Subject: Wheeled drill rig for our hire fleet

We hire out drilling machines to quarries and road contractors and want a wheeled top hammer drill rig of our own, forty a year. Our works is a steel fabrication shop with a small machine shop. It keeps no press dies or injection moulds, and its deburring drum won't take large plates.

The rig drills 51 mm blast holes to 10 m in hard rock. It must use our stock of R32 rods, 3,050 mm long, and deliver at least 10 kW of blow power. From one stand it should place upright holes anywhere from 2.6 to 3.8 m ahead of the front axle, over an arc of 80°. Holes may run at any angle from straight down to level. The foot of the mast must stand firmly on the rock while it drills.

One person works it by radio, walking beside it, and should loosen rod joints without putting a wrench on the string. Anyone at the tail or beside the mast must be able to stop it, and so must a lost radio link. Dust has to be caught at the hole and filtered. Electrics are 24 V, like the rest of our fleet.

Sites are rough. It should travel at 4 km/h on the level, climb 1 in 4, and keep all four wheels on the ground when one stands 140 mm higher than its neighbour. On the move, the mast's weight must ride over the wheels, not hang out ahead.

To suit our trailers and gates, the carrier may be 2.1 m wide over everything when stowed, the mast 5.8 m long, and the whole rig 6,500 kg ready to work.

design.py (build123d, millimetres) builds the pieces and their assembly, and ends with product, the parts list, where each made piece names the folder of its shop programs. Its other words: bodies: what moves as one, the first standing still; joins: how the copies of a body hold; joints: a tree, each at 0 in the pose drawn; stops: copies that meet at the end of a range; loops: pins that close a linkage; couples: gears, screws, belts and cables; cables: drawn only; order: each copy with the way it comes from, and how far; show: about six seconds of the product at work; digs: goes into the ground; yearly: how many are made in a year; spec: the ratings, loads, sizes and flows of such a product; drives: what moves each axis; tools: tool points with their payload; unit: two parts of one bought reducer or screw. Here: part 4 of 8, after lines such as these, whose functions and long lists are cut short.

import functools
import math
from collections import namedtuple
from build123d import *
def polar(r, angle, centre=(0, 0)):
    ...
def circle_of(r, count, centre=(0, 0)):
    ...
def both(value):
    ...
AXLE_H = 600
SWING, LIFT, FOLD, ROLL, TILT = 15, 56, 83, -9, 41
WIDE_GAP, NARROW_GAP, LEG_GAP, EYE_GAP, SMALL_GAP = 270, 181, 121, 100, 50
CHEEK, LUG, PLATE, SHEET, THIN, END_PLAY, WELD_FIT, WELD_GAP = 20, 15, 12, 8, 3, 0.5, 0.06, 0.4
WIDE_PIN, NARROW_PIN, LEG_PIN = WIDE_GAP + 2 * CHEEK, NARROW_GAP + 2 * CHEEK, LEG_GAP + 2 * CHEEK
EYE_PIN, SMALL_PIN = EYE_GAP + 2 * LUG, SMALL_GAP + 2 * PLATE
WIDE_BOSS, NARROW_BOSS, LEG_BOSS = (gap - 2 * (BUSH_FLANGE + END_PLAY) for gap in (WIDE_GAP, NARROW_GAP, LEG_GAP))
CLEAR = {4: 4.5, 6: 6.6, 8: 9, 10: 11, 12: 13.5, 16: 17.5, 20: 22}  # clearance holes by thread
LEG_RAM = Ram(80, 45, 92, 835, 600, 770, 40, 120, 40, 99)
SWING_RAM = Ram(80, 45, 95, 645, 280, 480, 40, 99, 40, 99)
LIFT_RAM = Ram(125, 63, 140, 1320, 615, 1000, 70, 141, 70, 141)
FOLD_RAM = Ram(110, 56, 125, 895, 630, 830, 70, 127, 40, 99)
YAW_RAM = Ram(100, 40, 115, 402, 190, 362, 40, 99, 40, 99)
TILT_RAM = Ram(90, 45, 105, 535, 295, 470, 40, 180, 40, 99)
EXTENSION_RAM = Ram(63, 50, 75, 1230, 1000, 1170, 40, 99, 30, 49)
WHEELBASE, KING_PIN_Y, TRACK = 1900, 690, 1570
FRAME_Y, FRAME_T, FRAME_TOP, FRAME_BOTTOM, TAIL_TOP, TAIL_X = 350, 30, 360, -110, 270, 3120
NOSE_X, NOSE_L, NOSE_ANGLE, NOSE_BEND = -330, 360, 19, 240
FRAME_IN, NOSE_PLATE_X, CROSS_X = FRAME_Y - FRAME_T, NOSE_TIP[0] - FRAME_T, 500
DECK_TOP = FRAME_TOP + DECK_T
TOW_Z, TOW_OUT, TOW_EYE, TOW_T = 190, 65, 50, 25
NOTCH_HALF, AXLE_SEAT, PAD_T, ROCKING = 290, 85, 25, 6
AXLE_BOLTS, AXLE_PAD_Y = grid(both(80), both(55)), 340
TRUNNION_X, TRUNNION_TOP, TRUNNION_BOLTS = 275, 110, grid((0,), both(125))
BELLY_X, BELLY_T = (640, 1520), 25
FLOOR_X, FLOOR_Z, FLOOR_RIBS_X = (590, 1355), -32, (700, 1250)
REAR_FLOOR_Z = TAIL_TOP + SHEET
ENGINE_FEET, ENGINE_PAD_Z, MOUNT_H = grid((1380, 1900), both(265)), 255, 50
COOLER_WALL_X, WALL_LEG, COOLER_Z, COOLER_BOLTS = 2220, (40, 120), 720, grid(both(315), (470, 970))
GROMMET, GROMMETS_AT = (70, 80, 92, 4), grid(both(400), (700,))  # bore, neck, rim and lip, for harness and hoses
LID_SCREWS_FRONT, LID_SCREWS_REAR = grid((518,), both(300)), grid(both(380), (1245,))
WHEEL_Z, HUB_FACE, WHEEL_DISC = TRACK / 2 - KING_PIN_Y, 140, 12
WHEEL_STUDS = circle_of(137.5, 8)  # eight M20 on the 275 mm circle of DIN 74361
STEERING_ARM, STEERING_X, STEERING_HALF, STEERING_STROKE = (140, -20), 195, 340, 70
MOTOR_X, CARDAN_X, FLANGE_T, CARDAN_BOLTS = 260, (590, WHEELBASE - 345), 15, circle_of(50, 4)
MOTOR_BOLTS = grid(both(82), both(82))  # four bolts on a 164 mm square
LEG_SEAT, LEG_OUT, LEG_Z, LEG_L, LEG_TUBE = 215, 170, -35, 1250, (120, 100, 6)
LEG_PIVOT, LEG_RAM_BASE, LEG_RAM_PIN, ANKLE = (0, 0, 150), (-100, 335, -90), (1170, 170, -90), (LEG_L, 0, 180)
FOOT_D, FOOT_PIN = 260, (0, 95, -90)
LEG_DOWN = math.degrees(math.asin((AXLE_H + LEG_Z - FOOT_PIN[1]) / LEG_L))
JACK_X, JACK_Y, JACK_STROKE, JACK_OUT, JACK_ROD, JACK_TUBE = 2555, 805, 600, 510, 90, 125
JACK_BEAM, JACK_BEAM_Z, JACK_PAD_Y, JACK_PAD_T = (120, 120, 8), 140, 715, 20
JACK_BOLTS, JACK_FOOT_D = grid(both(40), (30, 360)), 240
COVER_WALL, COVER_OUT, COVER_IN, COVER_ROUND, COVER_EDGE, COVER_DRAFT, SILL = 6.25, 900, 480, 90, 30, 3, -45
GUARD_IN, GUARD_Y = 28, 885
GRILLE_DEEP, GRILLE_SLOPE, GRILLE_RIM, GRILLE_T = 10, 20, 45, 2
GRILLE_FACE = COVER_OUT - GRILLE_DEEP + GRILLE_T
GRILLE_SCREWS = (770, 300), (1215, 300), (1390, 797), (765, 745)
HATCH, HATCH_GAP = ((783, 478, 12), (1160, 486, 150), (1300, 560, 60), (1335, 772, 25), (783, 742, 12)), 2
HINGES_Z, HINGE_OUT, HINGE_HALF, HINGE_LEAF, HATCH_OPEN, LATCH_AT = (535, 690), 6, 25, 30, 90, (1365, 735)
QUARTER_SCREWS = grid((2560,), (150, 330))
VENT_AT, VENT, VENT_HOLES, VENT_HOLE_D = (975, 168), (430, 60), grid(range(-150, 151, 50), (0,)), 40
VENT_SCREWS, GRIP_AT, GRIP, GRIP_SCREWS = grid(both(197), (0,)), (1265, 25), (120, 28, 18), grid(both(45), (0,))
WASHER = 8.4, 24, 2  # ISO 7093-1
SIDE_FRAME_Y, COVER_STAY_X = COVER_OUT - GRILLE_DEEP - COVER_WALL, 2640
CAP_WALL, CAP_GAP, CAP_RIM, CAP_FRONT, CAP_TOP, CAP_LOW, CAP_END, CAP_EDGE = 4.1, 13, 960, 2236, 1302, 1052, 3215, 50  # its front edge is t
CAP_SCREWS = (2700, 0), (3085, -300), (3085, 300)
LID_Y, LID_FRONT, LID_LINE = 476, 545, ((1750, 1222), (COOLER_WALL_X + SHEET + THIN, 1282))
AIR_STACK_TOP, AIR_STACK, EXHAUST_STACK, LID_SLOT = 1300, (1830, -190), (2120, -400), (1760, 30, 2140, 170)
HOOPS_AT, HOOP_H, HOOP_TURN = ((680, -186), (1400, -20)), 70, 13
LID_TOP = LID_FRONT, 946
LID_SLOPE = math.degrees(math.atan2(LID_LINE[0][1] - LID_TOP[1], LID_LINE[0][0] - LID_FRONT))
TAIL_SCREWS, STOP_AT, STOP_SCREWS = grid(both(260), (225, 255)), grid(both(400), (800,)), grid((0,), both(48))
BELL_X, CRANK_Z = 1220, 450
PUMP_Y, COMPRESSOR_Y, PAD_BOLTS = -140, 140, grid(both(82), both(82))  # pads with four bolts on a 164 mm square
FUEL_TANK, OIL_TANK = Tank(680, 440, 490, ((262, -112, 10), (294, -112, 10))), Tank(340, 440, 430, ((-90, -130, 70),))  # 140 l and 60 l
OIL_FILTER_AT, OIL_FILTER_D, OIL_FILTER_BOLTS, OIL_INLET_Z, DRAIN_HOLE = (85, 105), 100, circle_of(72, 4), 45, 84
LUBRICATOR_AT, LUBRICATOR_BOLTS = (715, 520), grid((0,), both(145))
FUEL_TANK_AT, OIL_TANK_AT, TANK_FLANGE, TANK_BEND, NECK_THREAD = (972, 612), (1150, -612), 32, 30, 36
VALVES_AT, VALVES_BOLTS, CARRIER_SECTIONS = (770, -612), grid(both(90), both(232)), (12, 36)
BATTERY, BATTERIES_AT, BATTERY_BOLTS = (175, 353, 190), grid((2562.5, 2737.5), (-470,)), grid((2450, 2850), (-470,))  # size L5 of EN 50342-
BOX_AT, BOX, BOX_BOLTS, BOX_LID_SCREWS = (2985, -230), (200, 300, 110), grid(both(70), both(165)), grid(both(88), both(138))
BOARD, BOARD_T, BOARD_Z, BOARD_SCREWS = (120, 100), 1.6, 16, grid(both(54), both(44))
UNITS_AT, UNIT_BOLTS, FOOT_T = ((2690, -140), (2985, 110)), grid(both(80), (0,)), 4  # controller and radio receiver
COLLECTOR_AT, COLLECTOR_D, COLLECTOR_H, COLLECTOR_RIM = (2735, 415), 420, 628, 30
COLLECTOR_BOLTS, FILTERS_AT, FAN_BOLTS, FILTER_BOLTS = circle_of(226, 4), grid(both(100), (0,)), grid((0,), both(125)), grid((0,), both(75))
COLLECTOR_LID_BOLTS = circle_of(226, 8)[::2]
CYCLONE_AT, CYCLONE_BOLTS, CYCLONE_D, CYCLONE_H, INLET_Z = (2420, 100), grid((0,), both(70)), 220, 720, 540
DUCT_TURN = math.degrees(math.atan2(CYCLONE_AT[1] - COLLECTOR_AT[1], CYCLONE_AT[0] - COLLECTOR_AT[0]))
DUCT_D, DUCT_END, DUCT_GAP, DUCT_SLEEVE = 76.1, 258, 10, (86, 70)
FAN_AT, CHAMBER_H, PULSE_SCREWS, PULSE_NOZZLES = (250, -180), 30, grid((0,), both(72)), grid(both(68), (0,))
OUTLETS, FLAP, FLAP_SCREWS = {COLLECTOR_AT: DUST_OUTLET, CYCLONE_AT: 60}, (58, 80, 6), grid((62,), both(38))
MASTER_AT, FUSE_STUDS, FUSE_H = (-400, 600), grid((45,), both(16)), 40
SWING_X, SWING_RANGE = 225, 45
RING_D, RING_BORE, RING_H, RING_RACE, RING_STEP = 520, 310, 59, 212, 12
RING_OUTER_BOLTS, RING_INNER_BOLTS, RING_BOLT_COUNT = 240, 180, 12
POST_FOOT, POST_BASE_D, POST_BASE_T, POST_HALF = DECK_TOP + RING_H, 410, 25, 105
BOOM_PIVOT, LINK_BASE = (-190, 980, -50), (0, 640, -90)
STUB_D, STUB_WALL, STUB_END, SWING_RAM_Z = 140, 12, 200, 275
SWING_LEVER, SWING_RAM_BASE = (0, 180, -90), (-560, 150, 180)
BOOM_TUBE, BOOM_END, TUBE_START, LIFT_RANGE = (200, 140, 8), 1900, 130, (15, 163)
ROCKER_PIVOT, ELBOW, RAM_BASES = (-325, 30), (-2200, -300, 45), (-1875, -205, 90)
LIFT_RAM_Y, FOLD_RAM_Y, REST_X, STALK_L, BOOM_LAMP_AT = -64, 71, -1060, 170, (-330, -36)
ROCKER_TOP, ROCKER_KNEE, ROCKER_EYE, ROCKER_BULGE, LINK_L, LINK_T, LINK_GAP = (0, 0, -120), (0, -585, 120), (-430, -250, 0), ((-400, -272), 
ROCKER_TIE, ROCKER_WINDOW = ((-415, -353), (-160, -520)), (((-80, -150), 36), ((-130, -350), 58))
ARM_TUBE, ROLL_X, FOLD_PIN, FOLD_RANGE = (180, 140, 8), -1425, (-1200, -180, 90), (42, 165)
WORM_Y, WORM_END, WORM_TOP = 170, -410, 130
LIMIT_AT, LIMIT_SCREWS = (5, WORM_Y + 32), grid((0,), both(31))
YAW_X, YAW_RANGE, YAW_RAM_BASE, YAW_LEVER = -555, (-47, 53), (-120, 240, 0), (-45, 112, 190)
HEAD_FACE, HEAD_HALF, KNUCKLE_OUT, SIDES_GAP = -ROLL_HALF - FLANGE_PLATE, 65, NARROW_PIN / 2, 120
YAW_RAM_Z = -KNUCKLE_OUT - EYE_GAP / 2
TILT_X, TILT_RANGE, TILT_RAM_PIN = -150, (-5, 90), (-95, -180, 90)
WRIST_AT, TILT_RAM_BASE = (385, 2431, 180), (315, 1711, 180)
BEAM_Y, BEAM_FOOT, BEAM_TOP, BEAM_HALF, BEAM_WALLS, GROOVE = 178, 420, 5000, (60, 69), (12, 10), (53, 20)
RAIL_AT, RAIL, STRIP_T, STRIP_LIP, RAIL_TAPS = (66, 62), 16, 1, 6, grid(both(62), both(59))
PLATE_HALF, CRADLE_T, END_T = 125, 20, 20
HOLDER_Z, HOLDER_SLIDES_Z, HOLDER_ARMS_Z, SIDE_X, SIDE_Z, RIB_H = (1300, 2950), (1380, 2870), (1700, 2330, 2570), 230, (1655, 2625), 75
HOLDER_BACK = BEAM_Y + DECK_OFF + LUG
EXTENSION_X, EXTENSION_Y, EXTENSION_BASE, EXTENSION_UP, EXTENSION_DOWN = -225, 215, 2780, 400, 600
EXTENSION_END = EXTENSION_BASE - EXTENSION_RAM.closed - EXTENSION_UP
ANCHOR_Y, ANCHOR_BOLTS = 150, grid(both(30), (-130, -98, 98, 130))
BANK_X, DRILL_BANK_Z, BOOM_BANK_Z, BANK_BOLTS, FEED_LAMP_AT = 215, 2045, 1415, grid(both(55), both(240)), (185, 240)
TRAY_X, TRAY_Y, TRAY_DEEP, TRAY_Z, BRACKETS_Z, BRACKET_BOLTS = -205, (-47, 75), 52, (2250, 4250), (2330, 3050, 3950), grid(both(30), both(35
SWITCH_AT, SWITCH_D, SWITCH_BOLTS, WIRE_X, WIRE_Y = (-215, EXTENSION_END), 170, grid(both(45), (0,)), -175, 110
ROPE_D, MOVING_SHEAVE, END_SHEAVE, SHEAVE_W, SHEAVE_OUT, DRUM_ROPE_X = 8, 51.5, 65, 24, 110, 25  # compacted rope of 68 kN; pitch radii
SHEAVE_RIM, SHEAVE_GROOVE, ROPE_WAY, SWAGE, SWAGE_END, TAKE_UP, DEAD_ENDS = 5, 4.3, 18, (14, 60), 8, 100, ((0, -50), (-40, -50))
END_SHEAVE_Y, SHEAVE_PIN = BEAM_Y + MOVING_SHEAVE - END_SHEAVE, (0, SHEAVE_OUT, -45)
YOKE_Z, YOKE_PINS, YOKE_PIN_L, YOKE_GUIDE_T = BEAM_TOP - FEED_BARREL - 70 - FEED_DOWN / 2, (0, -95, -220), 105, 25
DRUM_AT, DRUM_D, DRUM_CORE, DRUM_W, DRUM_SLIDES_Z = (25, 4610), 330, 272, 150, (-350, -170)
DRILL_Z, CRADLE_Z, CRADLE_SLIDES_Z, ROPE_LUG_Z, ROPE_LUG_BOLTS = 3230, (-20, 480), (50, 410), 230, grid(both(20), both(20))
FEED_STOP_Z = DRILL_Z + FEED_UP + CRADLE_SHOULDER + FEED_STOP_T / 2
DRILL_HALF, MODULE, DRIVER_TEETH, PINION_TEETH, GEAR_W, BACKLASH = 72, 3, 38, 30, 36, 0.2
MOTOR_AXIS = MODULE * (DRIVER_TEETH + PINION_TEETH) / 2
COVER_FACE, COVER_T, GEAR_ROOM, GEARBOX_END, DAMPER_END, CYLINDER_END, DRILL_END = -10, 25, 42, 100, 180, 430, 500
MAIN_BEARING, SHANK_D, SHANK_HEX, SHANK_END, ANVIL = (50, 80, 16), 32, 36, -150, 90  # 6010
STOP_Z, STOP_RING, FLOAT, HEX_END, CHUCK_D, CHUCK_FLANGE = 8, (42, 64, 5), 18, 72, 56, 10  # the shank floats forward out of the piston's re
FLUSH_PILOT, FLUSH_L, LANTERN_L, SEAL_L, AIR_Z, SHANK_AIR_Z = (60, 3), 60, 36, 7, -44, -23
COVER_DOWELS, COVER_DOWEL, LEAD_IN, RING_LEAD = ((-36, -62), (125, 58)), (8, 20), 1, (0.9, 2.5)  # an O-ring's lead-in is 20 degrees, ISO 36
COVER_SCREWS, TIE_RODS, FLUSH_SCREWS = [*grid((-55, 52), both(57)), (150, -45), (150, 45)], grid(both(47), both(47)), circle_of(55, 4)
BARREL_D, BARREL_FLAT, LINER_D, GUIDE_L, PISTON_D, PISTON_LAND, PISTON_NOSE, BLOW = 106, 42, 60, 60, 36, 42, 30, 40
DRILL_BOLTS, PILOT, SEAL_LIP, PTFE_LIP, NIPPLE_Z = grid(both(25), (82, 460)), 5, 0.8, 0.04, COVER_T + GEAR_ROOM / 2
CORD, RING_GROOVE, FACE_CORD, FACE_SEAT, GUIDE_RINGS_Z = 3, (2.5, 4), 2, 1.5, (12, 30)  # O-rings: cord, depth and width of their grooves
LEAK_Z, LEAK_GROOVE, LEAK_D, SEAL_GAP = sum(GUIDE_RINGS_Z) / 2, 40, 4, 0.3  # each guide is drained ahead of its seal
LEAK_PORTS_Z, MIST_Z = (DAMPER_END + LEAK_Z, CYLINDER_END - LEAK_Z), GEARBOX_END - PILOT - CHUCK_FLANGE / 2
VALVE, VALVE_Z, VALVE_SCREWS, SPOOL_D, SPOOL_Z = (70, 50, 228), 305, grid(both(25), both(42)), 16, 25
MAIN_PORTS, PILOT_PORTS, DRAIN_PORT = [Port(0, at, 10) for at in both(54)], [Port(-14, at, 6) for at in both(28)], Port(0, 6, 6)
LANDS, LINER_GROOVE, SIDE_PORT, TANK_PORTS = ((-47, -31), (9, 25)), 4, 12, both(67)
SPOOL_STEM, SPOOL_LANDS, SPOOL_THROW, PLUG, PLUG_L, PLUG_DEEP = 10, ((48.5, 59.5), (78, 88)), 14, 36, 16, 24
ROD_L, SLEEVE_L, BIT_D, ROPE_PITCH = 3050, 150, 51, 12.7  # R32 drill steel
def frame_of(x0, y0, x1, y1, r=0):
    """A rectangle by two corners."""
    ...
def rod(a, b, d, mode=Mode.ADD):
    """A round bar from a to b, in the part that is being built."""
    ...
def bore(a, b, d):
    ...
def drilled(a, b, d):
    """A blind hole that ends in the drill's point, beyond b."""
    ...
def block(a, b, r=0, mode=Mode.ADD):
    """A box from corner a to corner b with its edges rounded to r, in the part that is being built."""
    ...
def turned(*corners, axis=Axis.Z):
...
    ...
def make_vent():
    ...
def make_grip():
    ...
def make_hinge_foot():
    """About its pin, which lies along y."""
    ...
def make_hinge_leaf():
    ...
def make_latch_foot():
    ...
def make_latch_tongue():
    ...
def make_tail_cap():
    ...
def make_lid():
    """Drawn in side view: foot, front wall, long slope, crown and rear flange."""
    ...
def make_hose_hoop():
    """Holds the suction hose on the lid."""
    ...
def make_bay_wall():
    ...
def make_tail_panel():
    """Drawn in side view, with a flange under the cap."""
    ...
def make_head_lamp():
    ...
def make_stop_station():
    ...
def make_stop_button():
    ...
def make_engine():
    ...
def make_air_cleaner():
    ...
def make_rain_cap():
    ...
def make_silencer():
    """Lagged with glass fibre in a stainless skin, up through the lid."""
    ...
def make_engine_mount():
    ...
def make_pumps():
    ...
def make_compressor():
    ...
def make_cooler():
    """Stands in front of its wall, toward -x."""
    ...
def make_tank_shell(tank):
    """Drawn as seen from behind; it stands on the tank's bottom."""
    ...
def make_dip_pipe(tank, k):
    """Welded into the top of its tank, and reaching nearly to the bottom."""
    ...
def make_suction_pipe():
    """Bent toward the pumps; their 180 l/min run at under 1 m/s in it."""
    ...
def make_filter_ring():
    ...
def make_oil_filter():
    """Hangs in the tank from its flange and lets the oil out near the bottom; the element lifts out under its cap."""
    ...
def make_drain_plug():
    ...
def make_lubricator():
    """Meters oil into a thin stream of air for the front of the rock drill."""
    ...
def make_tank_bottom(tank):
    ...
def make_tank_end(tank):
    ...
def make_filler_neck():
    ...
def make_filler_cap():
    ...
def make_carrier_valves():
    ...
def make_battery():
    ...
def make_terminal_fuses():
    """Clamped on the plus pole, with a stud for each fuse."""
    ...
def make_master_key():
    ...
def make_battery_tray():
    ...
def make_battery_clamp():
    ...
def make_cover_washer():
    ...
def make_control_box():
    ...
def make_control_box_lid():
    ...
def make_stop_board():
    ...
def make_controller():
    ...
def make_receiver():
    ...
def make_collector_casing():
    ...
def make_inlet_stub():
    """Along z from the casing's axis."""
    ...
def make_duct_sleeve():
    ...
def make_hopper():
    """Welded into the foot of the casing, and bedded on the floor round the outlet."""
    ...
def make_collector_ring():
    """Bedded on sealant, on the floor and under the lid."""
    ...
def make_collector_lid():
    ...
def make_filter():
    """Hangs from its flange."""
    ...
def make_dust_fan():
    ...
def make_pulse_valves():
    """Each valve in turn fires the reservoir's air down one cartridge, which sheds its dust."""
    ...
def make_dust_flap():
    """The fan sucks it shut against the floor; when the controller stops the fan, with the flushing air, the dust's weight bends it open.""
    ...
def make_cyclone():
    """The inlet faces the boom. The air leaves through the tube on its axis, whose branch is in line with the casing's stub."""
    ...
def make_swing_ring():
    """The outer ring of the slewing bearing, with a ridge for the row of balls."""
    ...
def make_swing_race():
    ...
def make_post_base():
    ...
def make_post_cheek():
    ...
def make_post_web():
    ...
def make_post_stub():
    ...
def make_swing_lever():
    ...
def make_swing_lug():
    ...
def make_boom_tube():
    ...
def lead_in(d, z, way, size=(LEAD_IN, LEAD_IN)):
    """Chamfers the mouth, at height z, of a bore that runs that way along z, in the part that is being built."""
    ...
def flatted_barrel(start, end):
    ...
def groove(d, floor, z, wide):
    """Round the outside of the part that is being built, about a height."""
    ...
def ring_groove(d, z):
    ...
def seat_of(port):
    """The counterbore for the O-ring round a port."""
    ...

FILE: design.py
def make_drill_cylinder():
    with BuildPart() as cylinder:
        flatted_barrel(DAMPER_END + PILOT, CYLINDER_END - PILOT)
        bore((0, 0, DAMPER_END), (0, 0, CYLINDER_END), LINER_D)
        for port in MAIN_PORTS + PILOT_PORTS:
            mouth = Vector(port.x, -BARREL_FLAT, VALVE_Z + port.at)
            bore(mouth, mouth + (0, BARREL_FLAT, 0), port.d)
            bore(mouth, mouth + (0, FACE_SEAT, 0), seat_of(port))
        lead_in(LINER_D, DAMPER_END + PILOT, 1, RING_LEAD)
        lead_in(LINER_D, CYLINDER_END - PILOT, -1, RING_LEAD)
        for z in LEAK_PORTS_Z:
            bore((0, 0, z), (-BARREL_D, 0, z), LEAK_D)
        bore((0, 0, VALVE_Z + DRAIN_PORT.at), (BARREL_D, 0, VALVE_Z + DRAIN_PORT.at), DRAIN_PORT.d)
        for x, z in VALVE_SCREWS:
            bore((x, -BARREL_FLAT, VALVE_Z + z), (x, 14 - BARREL_FLAT, VALVE_Z + z), 8)
    return cylinder.part


def make_piston_guide():
    inside, out = PISTON_D / 2 + 0.03, LINER_D / 2 - 0.02
    with BuildPart() as guide:
        turned((PISTON_D / 2 + 5, 0), (out - 1, 0), (out, 1), (out, GUIDE_L - 1), (out - 1, GUIDE_L), (inside, GUIDE_L), (inside, 7), (PISTON_D / 2 + 5, 7))
        for z in (*GUIDE_RINGS_Z, LEAK_Z):
            ring_groove(LINER_D, z)
        bore((0, 0, LEAK_Z - LEAK_D / 2), (0, 0, LEAK_Z + LEAK_D / 2), LEAK_GROOVE)
        bore((-LINER_D, 0, LEAK_Z), (LINER_D, 0, LEAK_Z), LEAK_D - 1)
    return guide.part


def make_liner():
    start, end, out = DAMPER_END + GUIDE_L, CYLINDER_END - GUIDE_L, LINER_D / 2 - 0.02
    with BuildPart() as liner:
        turned((PISTON_LAND / 2 + 0.03, start), (out, start), (out, end), (PISTON_LAND / 2 + 0.03, end))
        for _, at, d in (*MAIN_PORTS, *PILOT_PORTS, DRAIN_PORT):
            groove(LINER_D, LINER_D - 2 * LINER_GROOVE, VALVE_Z + at, d + 2)
            bore((0, LINER_D, VALVE_Z + at), (0, -LINER_D, VALVE_Z + at), d)
    return liner.part


def make_impact_piston():
    """Drawn as it strikes the shank."""
    r = PISTON_D / 2
    with BuildPart() as piston:
        turned((0, ANVIL), (PISTON_NOSE / 2 - 1, ANVIL), (PISTON_NOSE / 2, ANVIL + 1), (PISTON_NOSE / 2, 130), (r, 136), (r, CYLINDER_END + 9), (r - 1, CYLINDER_END + 10), (0, CYLINDER_END + 10))
        for front, rear in LANDS:
            rod((0, 0, VALVE_Z + front), (0, 0, VALVE_Z + rear), PISTON_LAND)
    return piston.part


def make_back_head():
    with BuildPart() as head:
        extrude(Pos(0, 0, CYLINDER_END - PILOT) * frame_of(-64, -64, 64, DRILL_HALF, 16), DRILL_END - CYLINDER_END + PILOT)
        bore((0, 0, DAMPER_END), (0, 0, CYLINDER_END), LINER_D)
        bore((0, 0, CYLINDER_END), (0, 0, CYLINDER_END + BLOW + 15), PISTON_D + 2 * SEAL_GAP)
        bore((0, 0, CYLINDER_END), (0, 0, DRILL_END), 8)  # breather
        for x, y in TIE_RODS:
            bore((x, y, DAMPER_END), (x, y, DRILL_END), 13)
        for x, z in DRILL_BOLTS[1::2]:
            bore((x, DRILL_HALF, z), (x, DRILL_HALF - 21, z), 12)
    return head.part


def make_valve_body():
    """Lies on the flat of the cylinder, z outward and y along the drill."""
    wide, high, long = VALVE
    with BuildPart() as body:
        block((-wide / 2, -long / 2, 0), (wide / 2, long / 2, high))
        bore((0, -long / 2, SPOOL_Z), (0, long / 2, SPOOL_Z), SPOOL_D)
        for end, main, pilot, tank in zip(both(long / 2), MAIN_PORTS, PILOT_PORTS, TANK_PORTS):
            floor = math.copysign(long / 2 - PLUG_DEEP, end)
            bore((0, end, SPOOL_Z), (0, floor, SPOOL_Z), PLUG)  # its flat floor starts the gallery's drill square
            bore((0, main.at, 0), (0, main.at, SPOOL_Z), main.d)
            drilled((pilot.x, pilot.at, 0), (pilot.x, pilot.at, SPOOL_Z + 4), pilot.d)
            bore((pilot.x, end, SPOOL_Z), (pilot.x, pilot.at, SPOOL_Z), pilot.d - 0.5)  # from the pilot port to the spool's end
            bore((0, tank, SPOOL_Z), (wide / 2, tank, SPOOL_Z), SIDE_PORT)
        bore((-wide / 2, 0, SPOOL_Z), (wide / 2, 0, SPOOL_Z), SIDE_PORT)  # pressure, and on to the damper
        bore((0, 0, high), (0, 0, SPOOL_Z), 10)
        bore((0, 0, high), (0, 0, high - 14.5), 16)
        for x, y in VALVE_SCREWS:
            bore((x, y, 0), (x, y, high), CLEAR[8])
    return body.part


def make_spool():
    end = VALVE[2] / 2 - PLUG_L - SPOOL_THROW / 2
    with BuildPart() as spool:
        rod((0, 0, -end), (0, 0, end), SPOOL_STEM)
        for near, far in SPOOL_LANDS:
            for side in (-1, 1):
                rod((0, 0, side * near), (0, 0, side * far), SPOOL_D - 0.04)
    return spool.part


def make_screw_plug():
    with BuildPart() as plug:
        turned((0, -PLUG_L), (PLUG / 2, -PLUG_L), (PLUG / 2, 0), (21, 0), (21, 5), (0, 5))
        with BuildSketch(Plane.XY.offset(5)):
            RegularPolygon(9.5, 6, major_radius=False)
        extrude(amount=-10.5, mode=Mode.SUBTRACT)
    return plug.part


def make_accumulator():
    with BuildPart() as accumulator:
        turned((0, -12), (8, -12), (8, 0), (16, 0), (16, 14), (36, 20, 16), (36, 78, 24), (9, 84), (9, 92), (0, 92))
    return accumulator.part


def make_shank():
    """Drawn pushed back by the rock, against the chuck bush."""
    with BuildPart() as shank:
        rod((0, 0, SHANK_END), (0, 0, HEX_END), SHANK_D)
        rod((0, 0, HEX_END), (0, 0, ANVIL), PISTON_NOSE)
        with BuildSketch(Plane.XY.offset(STOP_Z + FLOAT)):
            RegularPolygon(SHANK_HEX / 2, 6, major_radius=False)
        extrude(amount=HEX_END - STOP_Z - FLOAT)
        bore((0, 0, SHANK_END), (0, 0, SHANK_AIR_Z + 5), 9)
        bore((0, -SHANK_D, SHANK_AIR_Z), (0, SHANK_D, SHANK_AIR_Z), 8)
    return shank.part


def make_coupling_sleeve():
    with BuildPart() as sleeve:
        turned((SHANK_D / 2, -SLEEVE_L / 2), (19.5, -SLEEVE_L / 2), (22.5, 8 - SLEEVE_L / 2), (22.5, SLEEVE_L / 2 - 8), (19.5, SLEEVE_L / 2), (SHANK_D / 2, SLEEVE_L / 2))
    return sleeve.part


def make_drill_rod():
    with BuildPart() as steel:
        turned((4.5, -ROD_L), (SHANK_D / 2, -ROD_L), (SHANK_D / 2, 0), (4.5, 0))
    return steel.part


def make_bit():
    """From the end of the rod, with six gauge buttons and three face buttons."""
    with BuildPart() as bit:
        turned((3, -24), (19, -24), (BIT_D / 2, -18), (22, 5), (22, 70), (SHANK_D / 2, 70), (SHANK_D / 2, 0), (3, 0))
        with Locations(*((x, y, -20) for x, y in circle_of(19.5, 6)), *((x, y, -23.5) for x, y in circle_of(10, 3))):
            Sphere(5)
    return bit.part


# Where the links stand
CARRIER = Pos(0, 0, AXLE_H)
NOSE_SEAT = polar(LEG_OUT, 90 + NOSE_ANGLE, polar(LEG_SEAT, 180 + NOSE_ANGLE, (NOSE_X, FRAME_Y)))
HIPS = [CARRIER * Location((NOSE_SEAT[0], side * NOSE_SEAT[1], LEG_Z), (0, 0, side * (90 + NOSE_ANGLE))) for side in (-1, 1)]
LEGS = [hip * Rot(0, LEG_DOWN, 0) for hip in HIPS]
FEET = [leg * Pos(LEG_L, 0, 0) * Rot(0, -LEG_DOWN, 0) * Pos(0, 0, -FOOT_PIN[1]) for leg in LEGS]
JACKS = [CARRIER * Location((JACK_X, side * JACK_Y, 0), (0, 0, 90 - 90 * side)) for side in (-1, 1)]
AXLES = [CARRIER * Rot(0, 0, 180), CARRIER * Pos(WHEELBASE, 0, 0)]
CORNERS = [Location(Plane(spot(CARRIER, x, side * KING_PIN_Y, 0), x_dir=(arm, 0, 0), z_dir=(0, side, 0))) for x, arm in ((0, -1), (WHEELBASE, 1)) for side in (-1, 1)]
STEERING_PINS = [spot(CARRIER, x + arm * STEERING_X, side * STEERING_HALF, 0) for x, arm in ((0, -1), (WHEELBASE, 1)) for side in (-1, 1)]
ARM_PINS = [spot(corner, STEERING_ARM[0], 0, STEERING_ARM[1]) for corner in CORNERS]
LEFT_COVER, RIGHT_COVER = CARRIER * Rot(90, 0, 0), CARRIER * Rot(-90, 0, 0)
LAMP = head_lamp_place()
HINGES = [[CARRIER * Location(Plane((HATCH[0][0] - HATCH_GAP, side * (GRILLE_FACE + HINGE_OUT), z), x_dir=(1, 0, 0), z_dir=(0, side, 0))) for z in HINGES_Z] for side in (-1, 1)]
LATCHES = [CARRIER * Location(Plane((LATCH_AT[0], side * GRILLE_FACE, LATCH_AT[1]), x_dir=(1, 0, 0), z_dir=(0, side, 0))) for side in (-1, 1)]
HEAD_LAMPS = [facing(spot(CARRIER, LAMP.position.X, side * LAMP.position.Z, LAMP.position.Y), (way(LAMP, 0, 0, 1).X, side * way(LAMP, 0, 0, 1).Z, way(LAMP, 0, 0, 1).Y)) for side in (-1, 1)]
LAMP_WASHERS = [lamp * level(-COVER_WALL) * Rot(180, 0, 0) for lamp in HEAD_LAMPS]
TANKS = {tank: CARRIER * Pos(*at, FLOOR_Z) for tank, at in ((FUEL_TANK, FUEL_TANK_AT), (OIL_TANK, OIL_TANK_AT))}
REAR_FLOOR = CARRIER * level(REAR_FLOOR_Z)
OIL_FILTER, DRAIN = TANKS[OIL_TANK] * Pos(*OIL_FILTER_AT, THIN + OIL_TANK.high + PLATE), TANKS[OIL_TANK] * Rot(180, 0, 0)
LUBRICATOR = CARRIER * upright(SHEET - SIDE_FRAME_Y, *LUBRICATOR_AT) * Rot(0, 180, 0)

BATTERY_BAY = REAR_FLOOR * Pos(sum(x for x, _ in BATTERIES_AT) / 2, BATTERIES_AT[0][1], 0)
PLUS_POLE = REAR_FLOOR * Pos(BATTERIES_AT[1][0] + 50, BATTERIES_AT[1][1] + BATTERY[1] / 2 - 30, BATTERY[2]) * Rot(0, 0, 180)
MASTER = CARRIER * across(TAIL_X + FRAME_T + SHEET, *MASTER_AT)
CONTROL_BOX = REAR_FLOOR * Pos(*BOX_AT)
QUARTER_WASHERS = on(CARRIER * upright(-COVER_OUT), QUARTER_SCREWS) + under(CARRIER * upright(COVER_OUT), QUARTER_SCREWS)
VENTS, GRIPS = ([CARRIER * Location(Plane((x, side * COVER_OUT, z), x_dir=(1, 0, 0), z_dir=(0, side, 0))) for side in (-1, 1)] for x, z in (VENT_AT, GRIP_AT))
VENT_WASHERS, GRIP_WASHERS = ([seat for place in places for seat in under(place, screws, -COVER_WALL)] for places, screws in ((VENTS, VENT_SCREWS), (GRIPS, GRIP_SCREWS)))
HOOPS = [CARRIER * Location((x, y, LID_TOP[1] + (x - LID_FRONT) * math.tan(math.radians(LID_SLOPE))), (0, -LID_SLOPE, HOOP_TURN)) * across(0) for x, y in HOOPS_AT]
FLAPS = on(CARRIER, OUTLETS, TAIL_TOP - FLAP[2])
FLAP_WASHERS = [seat for flap in FLAPS for seat in under(flap, FLAP_SCREWS)]
COLLECTOR = REAR_FLOOR * Pos(*COLLECTOR_AT)
COLLECTOR_LID = COLLECTOR * level(COLLECTOR_H + 2 * SHEET)
DUCT = facing(spot(COLLECTOR, 0, 0, SHEET + INLET_Z), (*polar(1, DUCT_TURN), 0))
PULSE = COLLECTOR_LID * level(SHEET + CHAMBER_H)
STOPS = on(CARRIER * across(TAIL_X + FRAME_T + SHEET), STOP_AT)
POST = CARRIER * Location((SWING_X, 0, 0), (0, 0, SWING))
BOOM = POST * Location((BOOM_PIVOT[0], 0, BOOM_PIVOT[1]), (0, LIFT, 0))
ARM = BOOM * Location((ELBOW[0], 0, ELBOW[1]), (0, -FOLD, 0))
ROLLOVER = ARM * Pos(ROLL_X, 0, 0)
HEAD = ROLLOVER * Rot(ROLL, 0, 0)
LIMIT_SWITCH = ROLLOVER * Pos(*LIMIT_AT, WORM_TOP)
KNUCKLE = HEAD * Pos(YAW_X, 0, 0)
WRIST = KNUCKLE * Location((TILT_X, 0, 0), (0, TILT, 0))
CROSSWISE = way(POST, 0, 1, 0)
ROCKER_AT, LINK_AT = side_spot(BOOM, ROCKER_PIVOT), side_spot(POST, LINK_BASE)
KNEE_AT = meeting(ROCKER_AT, -ROCKER_KNEE[1], LINK_AT, LINK_L, CROSSWISE)
ROCKER = aimed(ROCKER_AT, KNEE_AT, CROSSWISE) * Rot(0, -90, 0)
LINK = aimed(LINK_AT, KNEE_AT, CROSSWISE)
TIE = aimed(*(side_spot(ROCKER, end) for end in ROCKER_TIE), CROSSWISE)
FEED = WRIST * Pos(-WRIST_AT[0], 0, -WRIST_AT[1])
BEAM = FEED * Pos(0, BEAM_Y, 0)
YOKE = BEAM * level(YOKE_Z)
DRILL = FEED * level(DRILL_Z)
DRUM = FEED * level(DRUM_AT[1])
DRUM_AXIS = DRUM * upright(DRILL_HALF, DRUM_AT[0])
MOTOR = DRILL * Pos(MOTOR_AXIS, 0, GEARBOX_END)
PINION = MOTOR * Rot(0, 0, 180 / PINION_TEETH)
VALVE_SEAT = DRILL * upright(-BARREL_FLAT, 0, VALVE_Z)
SPOOL_BORE = DRILL * level(VALVE_Z, 0, -BARREL_FLAT - SPOOL_Z)
CRADLE = DRILL * upright(DRILL_HALF + CRADLE_T)
FLUSHING, LANTERN_Z = DRILL * level(COVER_FACE), FLUSH_PILOT[1] - SEAL_L - LANTERN_L
BEARINGS = [DRILL * level(z) for z in (COVER_T - MAIN_BEARING[2], COVER_T + GEAR_ROOM)]
DOWEL_SEATS = on(DRILL, COVER_DOWELS, COVER_T - COVER_DOWEL[1] / 2)
GUIDES = [DRILL * level(DAMPER_END), DRILL * level(CYLINDER_END) * Rot(180, 0, 0)]
TERMINALS = [BEAM * level(BEAM_FOOT, *DEAD_ENDS[0]) * Rot(180, 0, 0), BEAM * level(BEAM_TOP, *DEAD_ENDS[1])]
STALKS = [BOOM * upright(BOOM_LAMP_AT[1], BOOM_LAMP_AT[0], BOOM_TUBE[0] / 2), FEED * upright(FEED_LAMP_AT[1], FEED_LAMP_AT[0], HOLDER_ARMS_Z[2] + CHEEK)]
WORK_LAMPS = [stalk * Location((0, STALK_L, SHEET), (0, 0, turn)) for stalk, turn in zip(STALKS, (-40, -15))]
JAWS = [FEED * Location((0, 0, BEAM_FOOT - END_T), (0, 0, turn)) for turn in (0, 180)]
BANKS = [FEED * upright(HOLDER_BACK - LUG, BANK_X, z) for z in (DRILL_BANK_Z, BOOM_BANK_Z)]
BRACKETS = [BEAM * across(-BEAM_HALF[0] - SHEET, 0, z) for z in BRACKETS_Z] + [BEAM * Rot(0, 0, 180) * across(-BEAM_HALF[0] - SHEET, 0, FEED_STOP_Z)]
ANCHOR = BEAM * across(-BEAM_HALF[0] - LUG, 0, EXTENSION_END)
SWITCH = FEED * upright(ANCHOR_Y, *SWITCH_AT)
SHEAVES_Z = BEAM_FOOT - END_T - SHEAVE_OUT, BEAM_TOP + END_T + SHEAVE_OUT
END_FORKS = [FEED * across(DRUM_ROPE_X / 2, END_SHEAVE_Y, BEAM_FOOT - END_T) * Rot(180, 0, 0), FEED * across(DRUM_ROPE_X / 2, END_SHEAVE_Y, BEAM_TOP + END_T)]
END_SHEAVES = [FEED * across(x, END_SHEAVE_Y, z) for x, z in ((0, SHEAVES_Z[0]), (0, SHEAVES_Z[1]), (DRUM_ROPE_X, SHEAVES_Z[1]))]
MOVING_SHEAVES = [YOKE * across(0, 0, z) for z in YOKE_PINS[1:]]
SLIDES = [BEAM * Location((side * RAIL_AT[0], face * RAIL_AT[1], z), (0, 90 - 90 * side, 0)) * Rot(90 - 90 * face, 0, 0)
          for face, heights in ((1, HOLDER_SLIDES_Z), (-1, [DRILL_Z + z for z in CRADLE_SLIDES_Z]), (-1, [DRUM_AT[1] + z for z in DRUM_SLIDES_Z])) for z in heights for side in (-1, 1)]
UP = Vector(0, 0, 1)

# Each cylinder: its size, the pin at its base, the pin at its rod, and the way of the pins
RAM_PINS = {
    "left leg": (LEG_RAM, side_spot(HIPS[0], LEG_RAM_BASE), side_spot(LEGS[0], LEG_RAM_PIN), way(HIPS[0], 0, 1, 0)),
    "right leg": (LEG_RAM, side_spot(HIPS[1], LEG_RAM_BASE), side_spot(LEGS[1], LEG_RAM_PIN), way(HIPS[1], 0, 1, 0)),
    "swing": (SWING_RAM, spot(CARRIER, *SWING_RAM_BASE[:2], SWING_RAM_Z), spot(POST, *SWING_LEVER[:2], SWING_RAM_Z), UP),
    "lift": (LIFT_RAM, side_spot(BOOM, RAM_BASES, LIFT_RAM_Y), side_spot(ROCKER, ROCKER_EYE, LIFT_RAM_Y), -CROSSWISE),
    "fold": (FOLD_RAM, side_spot(BOOM, RAM_BASES, FOLD_RAM_Y), side_spot(ARM, FOLD_PIN, FOLD_RAM_Y), -CROSSWISE),
    "feed swing": (YAW_RAM, spot(HEAD, *YAW_RAM_BASE[:2], YAW_RAM_Z), spot(KNUCKLE, *YAW_LEVER[:2], YAW_RAM_Z), way(HEAD, 0, 0, 1)),
    "tilt": (TILT_RAM, side_spot(FEED, TILT_RAM_BASE), side_spot(KNUCKLE, TILT_RAM_PIN), way(FEED, 0, -1, 0)),
    "extension": (EXTENSION_RAM, spot(FEED, EXTENSION_X, EXTENSION_Y, EXTENSION_BASE), spot(FEED, EXTENSION_X, EXTENSION_Y, EXTENSION_END), way(FEED, 1, 0, 0)),
}
RAMS = {name: ram_places(*pins) for name, pins in RAM_PINS.items()}

# Pins by diameter and length, and the welded bosses that they run in
PINS = {
    (70, WIDE_PIN): [BOOM * pinned(RAM_BASES, WIDE_PIN), ROCKER * pinned(ROCKER_EYE, WIDE_PIN)],
    (60, WIDE_PIN): [BOOM * pinned(ELBOW, WIDE_PIN), ROCKER * pinned(ROCKER_TOP, WIDE_PIN)],
    (60, NARROW_PIN): [POST * pinned(BOOM_PIVOT, NARROW_PIN)],
    (50, WIDE_PIN): [ROCKER * pinned(ROCKER_KNEE, WIDE_PIN)],
    (50, NARROW_PIN): [POST * pinned(LINK_BASE, NARROW_PIN), KNUCKLE * level(KNUCKLE_OUT) * Rot(0, 0, 180), FEED * pinned(WRIST_AT, NARROW_PIN)],
    (40, LEG_PIN): [place * pinned(pivot, LEG_PIN) for places, pivot in ((HIPS, LEG_PIVOT), (HIPS, LEG_RAM_BASE), (FEET, FOOT_PIN)) for place in places],
    (40, EYE_PIN): [*(leg * pinned(LEG_RAM_PIN, EYE_PIN) for leg in LEGS),
                    CARRIER * from_below(SWING_RAM_BASE, SWING_RAM_Z - EYE_PIN / 2), POST * from_below(SWING_LEVER, SWING_RAM_Z - EYE_PIN / 2),
                    ARM * pinned(FOLD_PIN, EYE_PIN, FOLD_RAM_Y),
                    HEAD * from_below(YAW_RAM_BASE, YAW_RAM_Z - EYE_PIN / 2), KNUCKLE * from_below(YAW_LEVER, YAW_RAM_Z - EYE_PIN / 2),
                    KNUCKLE * pinned(TILT_RAM_PIN, EYE_PIN),
                    FEED * across(EXTENSION_X) * from_below((EXTENSION_Y, EXTENSION_BASE, 0), -EYE_PIN / 2)],
    (40, NARROW_PIN): [FEED * pinned(TILT_RAM_BASE, NARROW_PIN)],
    (30, SMALL_PIN): [FEED * across(EXTENSION_X) * from_below((EXTENSION_Y, EXTENSION_END, 180), -SMALL_PIN / 2),
                      END_FORKS[0] * Location((*SHEAVE_PIN[:2], SMALL_PIN / 2), (0, 0, SHEAVE_PIN[2])), END_FORKS[1] * from_below(SHEAVE_PIN, -SMALL_PIN / 2)],
}
BOSSES = {
    (60, WIDE_BOSS): [ARM * upright(0), BOOM * upright(0, *ROCKER_PIVOT)],
    (60, NARROW_BOSS): [BOOM * upright(0)],
    (50, WIDE_BOSS): [LINK * upright(0, LINK_L)],
    (50, NARROW_BOSS): [LINK * upright(0), HEAD * level(0, YAW_X), KNUCKLE * upright(0, TILT_X)],
    (40, LEG_BOSS): [leg * upright(0) for leg in LEGS],
}
BUSHES = {size: [boss * Rot(turn, 0, 0) * level(length / 2) for (d, length), bosses in BOSSES.items() if d == size for boss in bosses for turn in (0, 180)] for size in (40, 50, 60)}


if __name__ == "__main__":
    assembly = Compound(children=[
        CARRIER * make_right_frame_side(),  # Right frame side-1
        CARRIER * make_left_frame_side(),  # Left frame side-1
        CARRIER * level(FRAME_TOP) * make_deck(),  # Deck-1
        CARRIER * across(NOSE_PLATE_X) * make_nose_plate(),  # Nose plate-1
        CARRIER * upright(TOW_T / 2, NOSE_PLATE_X, TOW_Z) * make_tow_lug(),  # Tow lug-1
        CARRIER * across(CROSS_X) * make_cross_plate(),  # Cross plate-1
        CARRIER * level(FRAME_BOTTOM - BELLY_T) * make_belly_plate(),  # Belly plate-1
        *placed(make_axle_pad(), [CARRIER * level(AXLE_SEAT, 0, y) for y in both(AXLE_PAD_Y)]),  # Axle pad
        *placed(make_axle_hanger(), [CARRIER * level(TRUNNION_TOP, WHEELBASE + x) for x in both(TRUNNION_X)]),  # Axle hanger
        *placed(make_engine_pad(), [CARRIER * Location((x, y, ENGINE_PAD_Z - CHEEK), (0, 0, 180 * (y < 0))) for x, y in ENGINE_FEET]),  # Engine pad
        CARRIER * across(TAIL_X) * make_tail_plate(),  # Tail plate-1
        CARRIER * level(FLOOR_Z - SHEET) * make_left_floor(),  # Left floor-1
        CARRIER * level(FLOOR_Z - SHEET) * make_right_floor(),  # Right floor-1
        *placed(make_floor_rib(), [CARRIER * Location((x, 0, FLOOR_Z - SHEET), (0, 0, turn)) * across(-LUG / 2, FRAME_Y) for turn in (180, 0) for x in FLOOR_RIBS_X]),  # Floor rib
        CARRIER * level(TAIL_TOP) * make_rear_floor(),  # Rear floor-1
        CARRIER * across(COOLER_WALL_X) * make_cooler_wall(),  # Cooler wall-1
        *placed(make_grommet(), on(CARRIER * across(COOLER_WALL_X), GROMMETS_AT)),  # Grommet
        *placed(make_side_frame(), [CARRIER * place for place in fork(2 * (SIDE_FRAME_Y - SHEET), SHEET)]),  # Side frame
        *placed(make_front_mudguard(), [CARRIER * upright(y) for y in (-FRAME_Y, GUARD_Y)]),  # Front mudguard
        *placed(make_rear_mudguard(), [CARRIER * upright(y, WHEELBASE) for y in (-FRAME_Y, GUARD_Y)]),  # Rear mudguard
        CARRIER * upright(0, JACK_X, JACK_BEAM_Z) * make_jack_beam(),  # Jack beam-1
        *placed(make_jack_pad(), [CARRIER * Pos(JACK_X, 0, 0) * place for place in fork(2 * JACK_PAD_Y, JACK_PAD_T)]),  # Jack pad
        *placed(make_cover_stay(), [CARRIER * Location((0, 0, sum(z for _, z in QUARTER_SCREWS) / 2), (turn, 0, 0)) for turn in (180, 0)]),  # Cover stay
        CARRIER * upright(0, CAP_SCREWS[0][0], REAR_FLOOR_Z) * make_cap_stay(),  # Cap stay-1
        *placed(make_leg_lug(), [hip * place for hip in HIPS for place in fork(LEG_GAP, CHEEK)]),  # Leg lug
        *placed(make_swing_lug(), [CARRIER * place * Pos(*SWING_RAM_BASE[:2]) for place in stack(SWING_RAM_Z)]),  # Swing lug
        *placed(make_leg_tube(), [leg * Rot(0, 90, 0) for leg in LEGS]),  # Leg tube
        *placed(make_leg_cheek(), [leg * place for leg in LEGS for place in fork(EYE_GAP, LUG)]),  # Leg cheek
        *placed(make_foot_plate(), FEET),  # Foot plate
        *placed(make_foot_lug(), [foot * place for foot in FEET for place in fork(LEG_PIN - 2 * LUG, LUG)]),  # Foot lug
        *placed(make_jack_barrel(), JACKS),  # Jack barrel
        *placed(make_jack_rod(), [jack * level(-JACK_OUT) for jack in JACKS]),  # Jack rod
        *placed(bolt(16, 40), [place for jack in JACKS for place in on(jack * upright(JACK_PAD_Y - JACK_Y), JACK_BOLTS)]),  # Jack bolt
        AXLES[0] * make_front_axle(),  # Front axle-1
        AXLES[1] * make_rear_axle(),  # Rear axle-1
        *placed(make_trunnion_block(), [AXLES[1] * Pos(x, 0, 0) for x in both(TRUNNION_X)]),  # Trunnion block
        *placed(make_axle_shaft(), AXLES),  # Axle shaft
        AXLES[0] * make_front_pinion(),  # Front pinion-1
        AXLES[1] * make_rear_pinion(),  # Rear pinion-1
        *placed(make_steering_rod(), [axle * Pos(STEERING_X, 0, 0) for axle in AXLES]),  # Steering rod
        *placed(make_tie_rod(), [aimed(a, b, UP) for a, b in zip(STEERING_PINS, ARM_PINS)]),  # Tie rod
        *placed(make_swivel(), CORNERS),  # Swivel
        *placed(make_hub(), CORNERS),  # Hub
        *placed(make_rim(), CORNERS),  # Rim
        *placed(make_tyre(), [corner * level(WHEEL_Z) for corner in CORNERS]),  # Tyre
        *placed(nut(20), [place for corner in CORNERS for place in on(corner, WHEEL_STUDS, HUB_FACE + WHEEL_DISC)]),  # Wheel nut
        *placed(bolt(20, 50), [place for y in both(AXLE_PAD_Y) for place in under(CARRIER * level(AXLE_SEAT - 25, 0, y), AXLE_BOLTS)]),  # Axle bolt
        *placed(bolt(20, 50), [place for x in both(TRUNNION_X) for place in under(CARRIER * level(TRUNNION_TOP - 25, WHEELBASE + x), TRUNNION_BOLTS)]),  # Trunnion bolt
        CARRIER * Pos(MOTOR_X, 0, 0) * make_travel_motor(),  # Travel motor-1
        CARRIER * Pos(MOTOR_X, 0, 0) * make_travel_rotor(),  # Travel rotor-1
        *placed(cap_screw(12, 40), on(CARRIER * across(MOTOR_X + 20), MOTOR_BOLTS)),  # Travel motor bolt
        CARRIER * Pos(sum(CARDAN_X) / 2, 0, 0) * make_cardan_shaft(),  # Cardan shaft-1
        *placed(bolt(10, 25), on(CARRIER * across(CARDAN_X[0] + 10), CARDAN_BOLTS) + under(CARRIER * across(CARDAN_X[1] - 10), CARDAN_BOLTS)),  # Cardan bolt
        CARRIER * make_engine(),  # Engine-1
        CARRIER * make_air_cleaner(),  # Air cleaner-1
        CARRIER * make_silencer(),  # Silencer-1
        CARRIER * Pos(*AIR_STACK, AIR_STACK_TOP) * make_rain_cap(),  # Rain cap-1
        *placed(make_engine_mount(), on(CARRIER, ENGINE_FEET, ENGINE_PAD_Z)),  # Engine mount
        *placed(nut(12), on(CARRIER, ENGINE_FEET, ENGINE_PAD_Z + MOUNT_H + 15)),  # Engine nut
        CARRIER * Pos(BELL_X, PUMP_Y, CRANK_Z) * make_pumps(),  # Pumps-1
        CARRIER * Pos(BELL_X, COMPRESSOR_Y, CRANK_Z) * make_compressor(),  # Compressor-1
        *placed(cap_screw(12, 40), [place for y in (PUMP_Y, COMPRESSOR_Y) for place in under(CARRIER * across(BELL_X - 20, y, CRANK_Z), PAD_BOLTS)]),  # Pump bolt
        CARRIER * Pos(COOLER_WALL_X, 0, COOLER_Z) * make_cooler(),  # Cooler-1
        *placed(bolt(8, 16), under(CARRIER * across(COOLER_WALL_X - 8), COOLER_BOLTS)),  # Cooler bolt
        TANKS[FUEL_TANK] * make_tank_bottom(FUEL_TANK),  # Fuel tank bottom-1
        TANKS[FUEL_TANK] * across(0, 0, THIN) * make_tank_shell(FUEL_TANK),  # Fuel tank shell-1
        *placed(make_tank_end(FUEL_TANK), [TANKS[FUEL_TANK] * across(x, 0, THIN) for x in (-FUEL_TANK.long / 2 - THIN, FUEL_TANK.long / 2)]),  # Fuel tank end
        TANKS[OIL_TANK] * make_tank_bottom(OIL_TANK),  # Oil tank bottom-1
        TANKS[OIL_TANK] * across(0, 0, THIN) * make_tank_shell(OIL_TANK),  # Oil tank shell-1
        *placed(make_tank_end(OIL_TANK), [TANKS[OIL_TANK] * across(x, 0, THIN) for x in (-OIL_TANK.long / 2 - THIN, OIL_TANK.long / 2)]),  # Oil tank end
        *placed(make_dip_pipe(FUEL_TANK, 0), [TANKS[FUEL_TANK] * Pos(x, y, 0) for x, y, _ in FUEL_TANK.pipes]),  # Fuel pipe
        TANKS[OIL_TANK] * Pos(*OIL_TANK.pipes[0][:2], 0) * make_suction_pipe(),  # Suction pipe-1
        OIL_FILTER * level(-PLATE) * make_filter_ring(),  # Filter ring-1
        OIL_FILTER * make_oil_filter(),  # Oil filter-1
        *placed(bolt(8, 16), on(OIL_FILTER, OIL_FILTER_BOLTS, SHEET)),  # Oil filter bolt
        DRAIN * level(40) * make_drain_plug(),  # Drain plug-1
        LUBRICATOR * make_lubricator(),  # Lubricator-1
        *placed(bolt(8, 12), on(LUBRICATOR, LUBRICATOR_BOLTS, FOOT_T)),  # Lubricator bolt
        *placed(make_filler_neck(), [*(place * level(THIN + tank.high) for tank, place in TANKS.items()), DRAIN]),  # Filler neck
        *placed(make_filler_cap(), [place * level(THIN + tank.high + 40) for tank, place in TANKS.items()]),  # Filler cap
        *placed(bolt(8, 12), [bolt_place for tank, place in TANKS.items() for bolt_place in on(place, tank_bolts(tank), THIN)]),  # Tank bolt
        CARRIER * Pos(*VALVES_AT, FLOOR_Z) * make_carrier_valves(),  # Carrier valves-1
        *placed(bolt(8, 20), on(CARRIER * Pos(*VALVES_AT, FLOOR_Z), VALVES_BOLTS, 12)),  # Carrier valve bolt
        BATTERY_BAY * make_battery_tray(),  # Battery tray-1
        *placed(make_battery(), on(REAR_FLOOR, BATTERIES_AT)),  # Battery
        PLUS_POLE * make_terminal_fuses(),  # Terminal fuses-1
        BATTERY_BAY * level(BATTERY[2]) * make_battery_clamp(),  # Battery clamp-1
        *placed(bolt(8, 210), on(REAR_FLOOR, BATTERY_BOLTS, BATTERY[2] + SHEET)),  # Battery bolt
        CONTROL_BOX * make_control_box(),  # Control box-1
        CONTROL_BOX * level(BOX[2]) * make_control_box_lid(),  # Control box lid-1
        *placed(bolt(8, 12), on(CONTROL_BOX, BOX_BOLTS, 4)),  # Box bolt
        *placed(cap_screw(6, 16), on(CONTROL_BOX, BOX_LID_SCREWS, BOX[2] + 4)),  # Box lid screw
        CONTROL_BOX * level(BOARD_Z) * make_stop_board(),  # Stop board-1
        *placed(cap_screw(4, 10), on(CONTROL_BOX, BOARD_SCREWS, BOARD_Z + BOARD_T)),  # Board screw
        REAR_FLOOR * Pos(*UNITS_AT[0]) * make_controller(),  # Controller-1
        REAR_FLOOR * Pos(*UNITS_AT[1]) * make_receiver(),  # Receiver-1
        *placed(bolt(8, 12), [place for at in UNITS_AT for place in on(REAR_FLOOR * Pos(*at), UNIT_BOLTS, FOOT_T)]),  # Unit bolt
        *placed(make_collector_ring(), [COLLECTOR * level(z) for z in (0, SHEET + COLLECTOR_H)]),  # Collector ring
        COLLECTOR * level(SHEET) * make_collector_casing(),  # Collector casing-1
        DUCT * make_inlet_stub(),  # Inlet stub-1
        DUCT * level(DUCT_END + DUCT_GAP / 2) * make_duct_sleeve(),  # Duct sleeve-1
        COLLECTOR * make_hopper(),  # Hopper-1
        COLLECTOR_LID * make_collector_lid(),  # Collector lid-1
        *placed(make_filter(), on(COLLECTOR_LID, FILTERS_AT)),  # Filter
        *placed(bolt(8, 12), [place for at in FILTERS_AT for place in under(COLLECTOR_LID * Pos(*at), FILTER_BOLTS, -FOOT_T)]),  # Filter bolt
        COLLECTOR_LID * level(SHEET) * make_dust_fan(),  # Dust fan-1
        *placed(bolt(8, 12), on(COLLECTOR_LID, FAN_BOLTS, SHEET + FOOT_T)),  # Fan bolt
        PULSE * make_pulse_valves(),  # Pulse valves-1
        *placed(bolt(8, 16), on(PULSE, PULSE_SCREWS, FOOT_T)),  # Pulse valve bolt
        *placed(bolt(8, 16), on(COLLECTOR, COLLECTOR_BOLTS, SHEET)),  # Collector bolt
        *placed(bolt(8, 16), on(COLLECTOR_LID, COLLECTOR_LID_BOLTS, SHEET)),  # Collector lid bolt
        REAR_FLOOR * Pos(*CYCLONE_AT) * make_cyclone(),  # Cyclone-1
        *placed(make_dust_flap(), FLAPS),  # Dust flap
        *placed(make_cover_washer(), FLAP_WASHERS),  # Flap washer
        *placed(bolt(8, 16), [seat * level(WASHER[2]) for seat in FLAP_WASHERS]),  # Flap screw
        *placed(bolt(8, 16), on(REAR_FLOOR * Pos(*CYCLONE_AT), CYCLONE_BOLTS, 6)),  # Cyclone bolt
        LEFT_COVER * make_left_cover(),  # Left cover-1
        RIGHT_COVER * make_right_cover(),  # Right cover-1
        *placed(make_grille(), [CARRIER * place for place in fork(2 * (COVER_OUT - GRILLE_DEEP), GRILLE_T)]),  # Grille
        *placed(bolt(8, 16), on(CARRIER * upright(-GRILLE_FACE), GRILLE_SCREWS) + under(CARRIER * upright(GRILLE_FACE), GRILLE_SCREWS)),  # Grille screw
        *placed(make_hatch(), [CARRIER * place for place in fork(2 * (COVER_OUT - GRILLE_DEEP), GRILLE_T)]),  # Hatch
        *placed(make_hinge_foot(), HINGES[0] + HINGES[1]),  # Hinge foot
        *placed(make_hinge_leaf(), HINGES[0] + HINGES[1]),  # Hinge leaf
        *placed(make_latch_foot(), LATCHES),  # Latch foot
        *placed(make_latch_tongue(), LATCHES),  # Latch tongue

        *placed(make_cover_washer(), QUARTER_WASHERS + on(CARRIER, CAP_SCREWS, CAP_LOW) + LAMP_WASHERS + VENT_WASHERS + GRIP_WASHERS),  # Cover washer
        *placed(bolt(8, 20), [seat * level(WASHER[2]) for seat in QUARTER_WASHERS]),  # Quarter screw
        *placed(make_head_lamp(), HEAD_LAMPS),  # Head lamp
        *placed(bolt(8, 20), [seat * level(WASHER[2]) for seat in LAMP_WASHERS]),  # Head lamp screw
        *placed(make_vent(), VENTS),  # Vent
        *placed(bolt(8, 20), [place for vent in VENTS for place in on(vent, VENT_SCREWS, GRILLE_T)]),  # Vent screw
        *placed(nut(8), [seat * level(WASHER[2]) for seat in VENT_WASHERS]),  # Vent nut
        *placed(make_grip(), GRIPS),  # Grip
        *placed(bolt(8, 20), [seat * level(WASHER[2]) for seat in GRIP_WASHERS]),  # Grip screw
        CARRIER * upright(0) * make_lid(),  # Lid-1
        *placed(make_hose_hoop(), HOOPS),  # Hose hoop
        *placed(make_bay_wall(), [CARRIER * place for place in fork(2 * (LID_Y - 10), THIN)]),  # Bay wall
        *placed(bolt(8, 12), on(CARRIER, LID_SCREWS_FRONT, DECK_TOP + THIN) + on(CARRIER * across(LID_LINE[1][0]), LID_SCREWS_REAR)),  # Lid screw
        CARRIER * upright(0) * make_tail_panel(),  # Tail panel-1
        *placed(bolt(10, 25), on(CARRIER * across(TAIL_X + FRAME_T + SHEET), TAIL_SCREWS)),  # Tail screw
        *placed(make_stop_station(), STOPS),  # Stop station
        *placed(make_stop_button(), STOPS),  # Stop button
        MASTER * make_stop_station(),  # Master switch-1
        MASTER * make_master_key(),  # Master key-1
        *placed(cap_screw(6, 12), [place for station in (*STOPS, MASTER) for place in on(station, STOP_SCREWS, 5)]),  # Stop screw
        CARRIER * make_tail_cap(),  # Tail cap-1
        *placed(bolt(8, 16), on(CARRIER, CAP_SCREWS, CAP_LOW + WASHER[2])),  # Cap screw
        CARRIER * level(DECK_TOP, SWING_X) * make_swing_ring(),  # Swing ring-1
        POST * level(DECK_TOP) * make_swing_race(),  # Swing race-1
        *placed(bolt(16, 70), on(CARRIER * level(POST_FOOT - RING_STEP, SWING_X), circle_of(RING_OUTER_BOLTS, RING_BOLT_COUNT))),  # Ring bolt
        *placed(bolt(16, 55), on(POST, circle_of(RING_INNER_BOLTS, RING_BOLT_COUNT), POST_FOOT + POST_BASE_T)),  # Post bolt
        POST * level(POST_FOOT) * make_post_base(),  # Post base-1
        *placed(make_post_cheek(), [POST * place for place in fork(NARROW_GAP, CHEEK)]),  # Post cheek
        POST * across(POST_HALF - 45) * make_post_web(),  # Post web-1
        POST * level(STUB_END) * make_post_stub(),  # Post stub-1
        *placed(make_swing_lever(), [POST * place for place in stack(SWING_RAM_Z)]),  # Swing lever
        BOOM * Rot(0, -90, 0) * make_boom_tube(),  # Boom tube-1
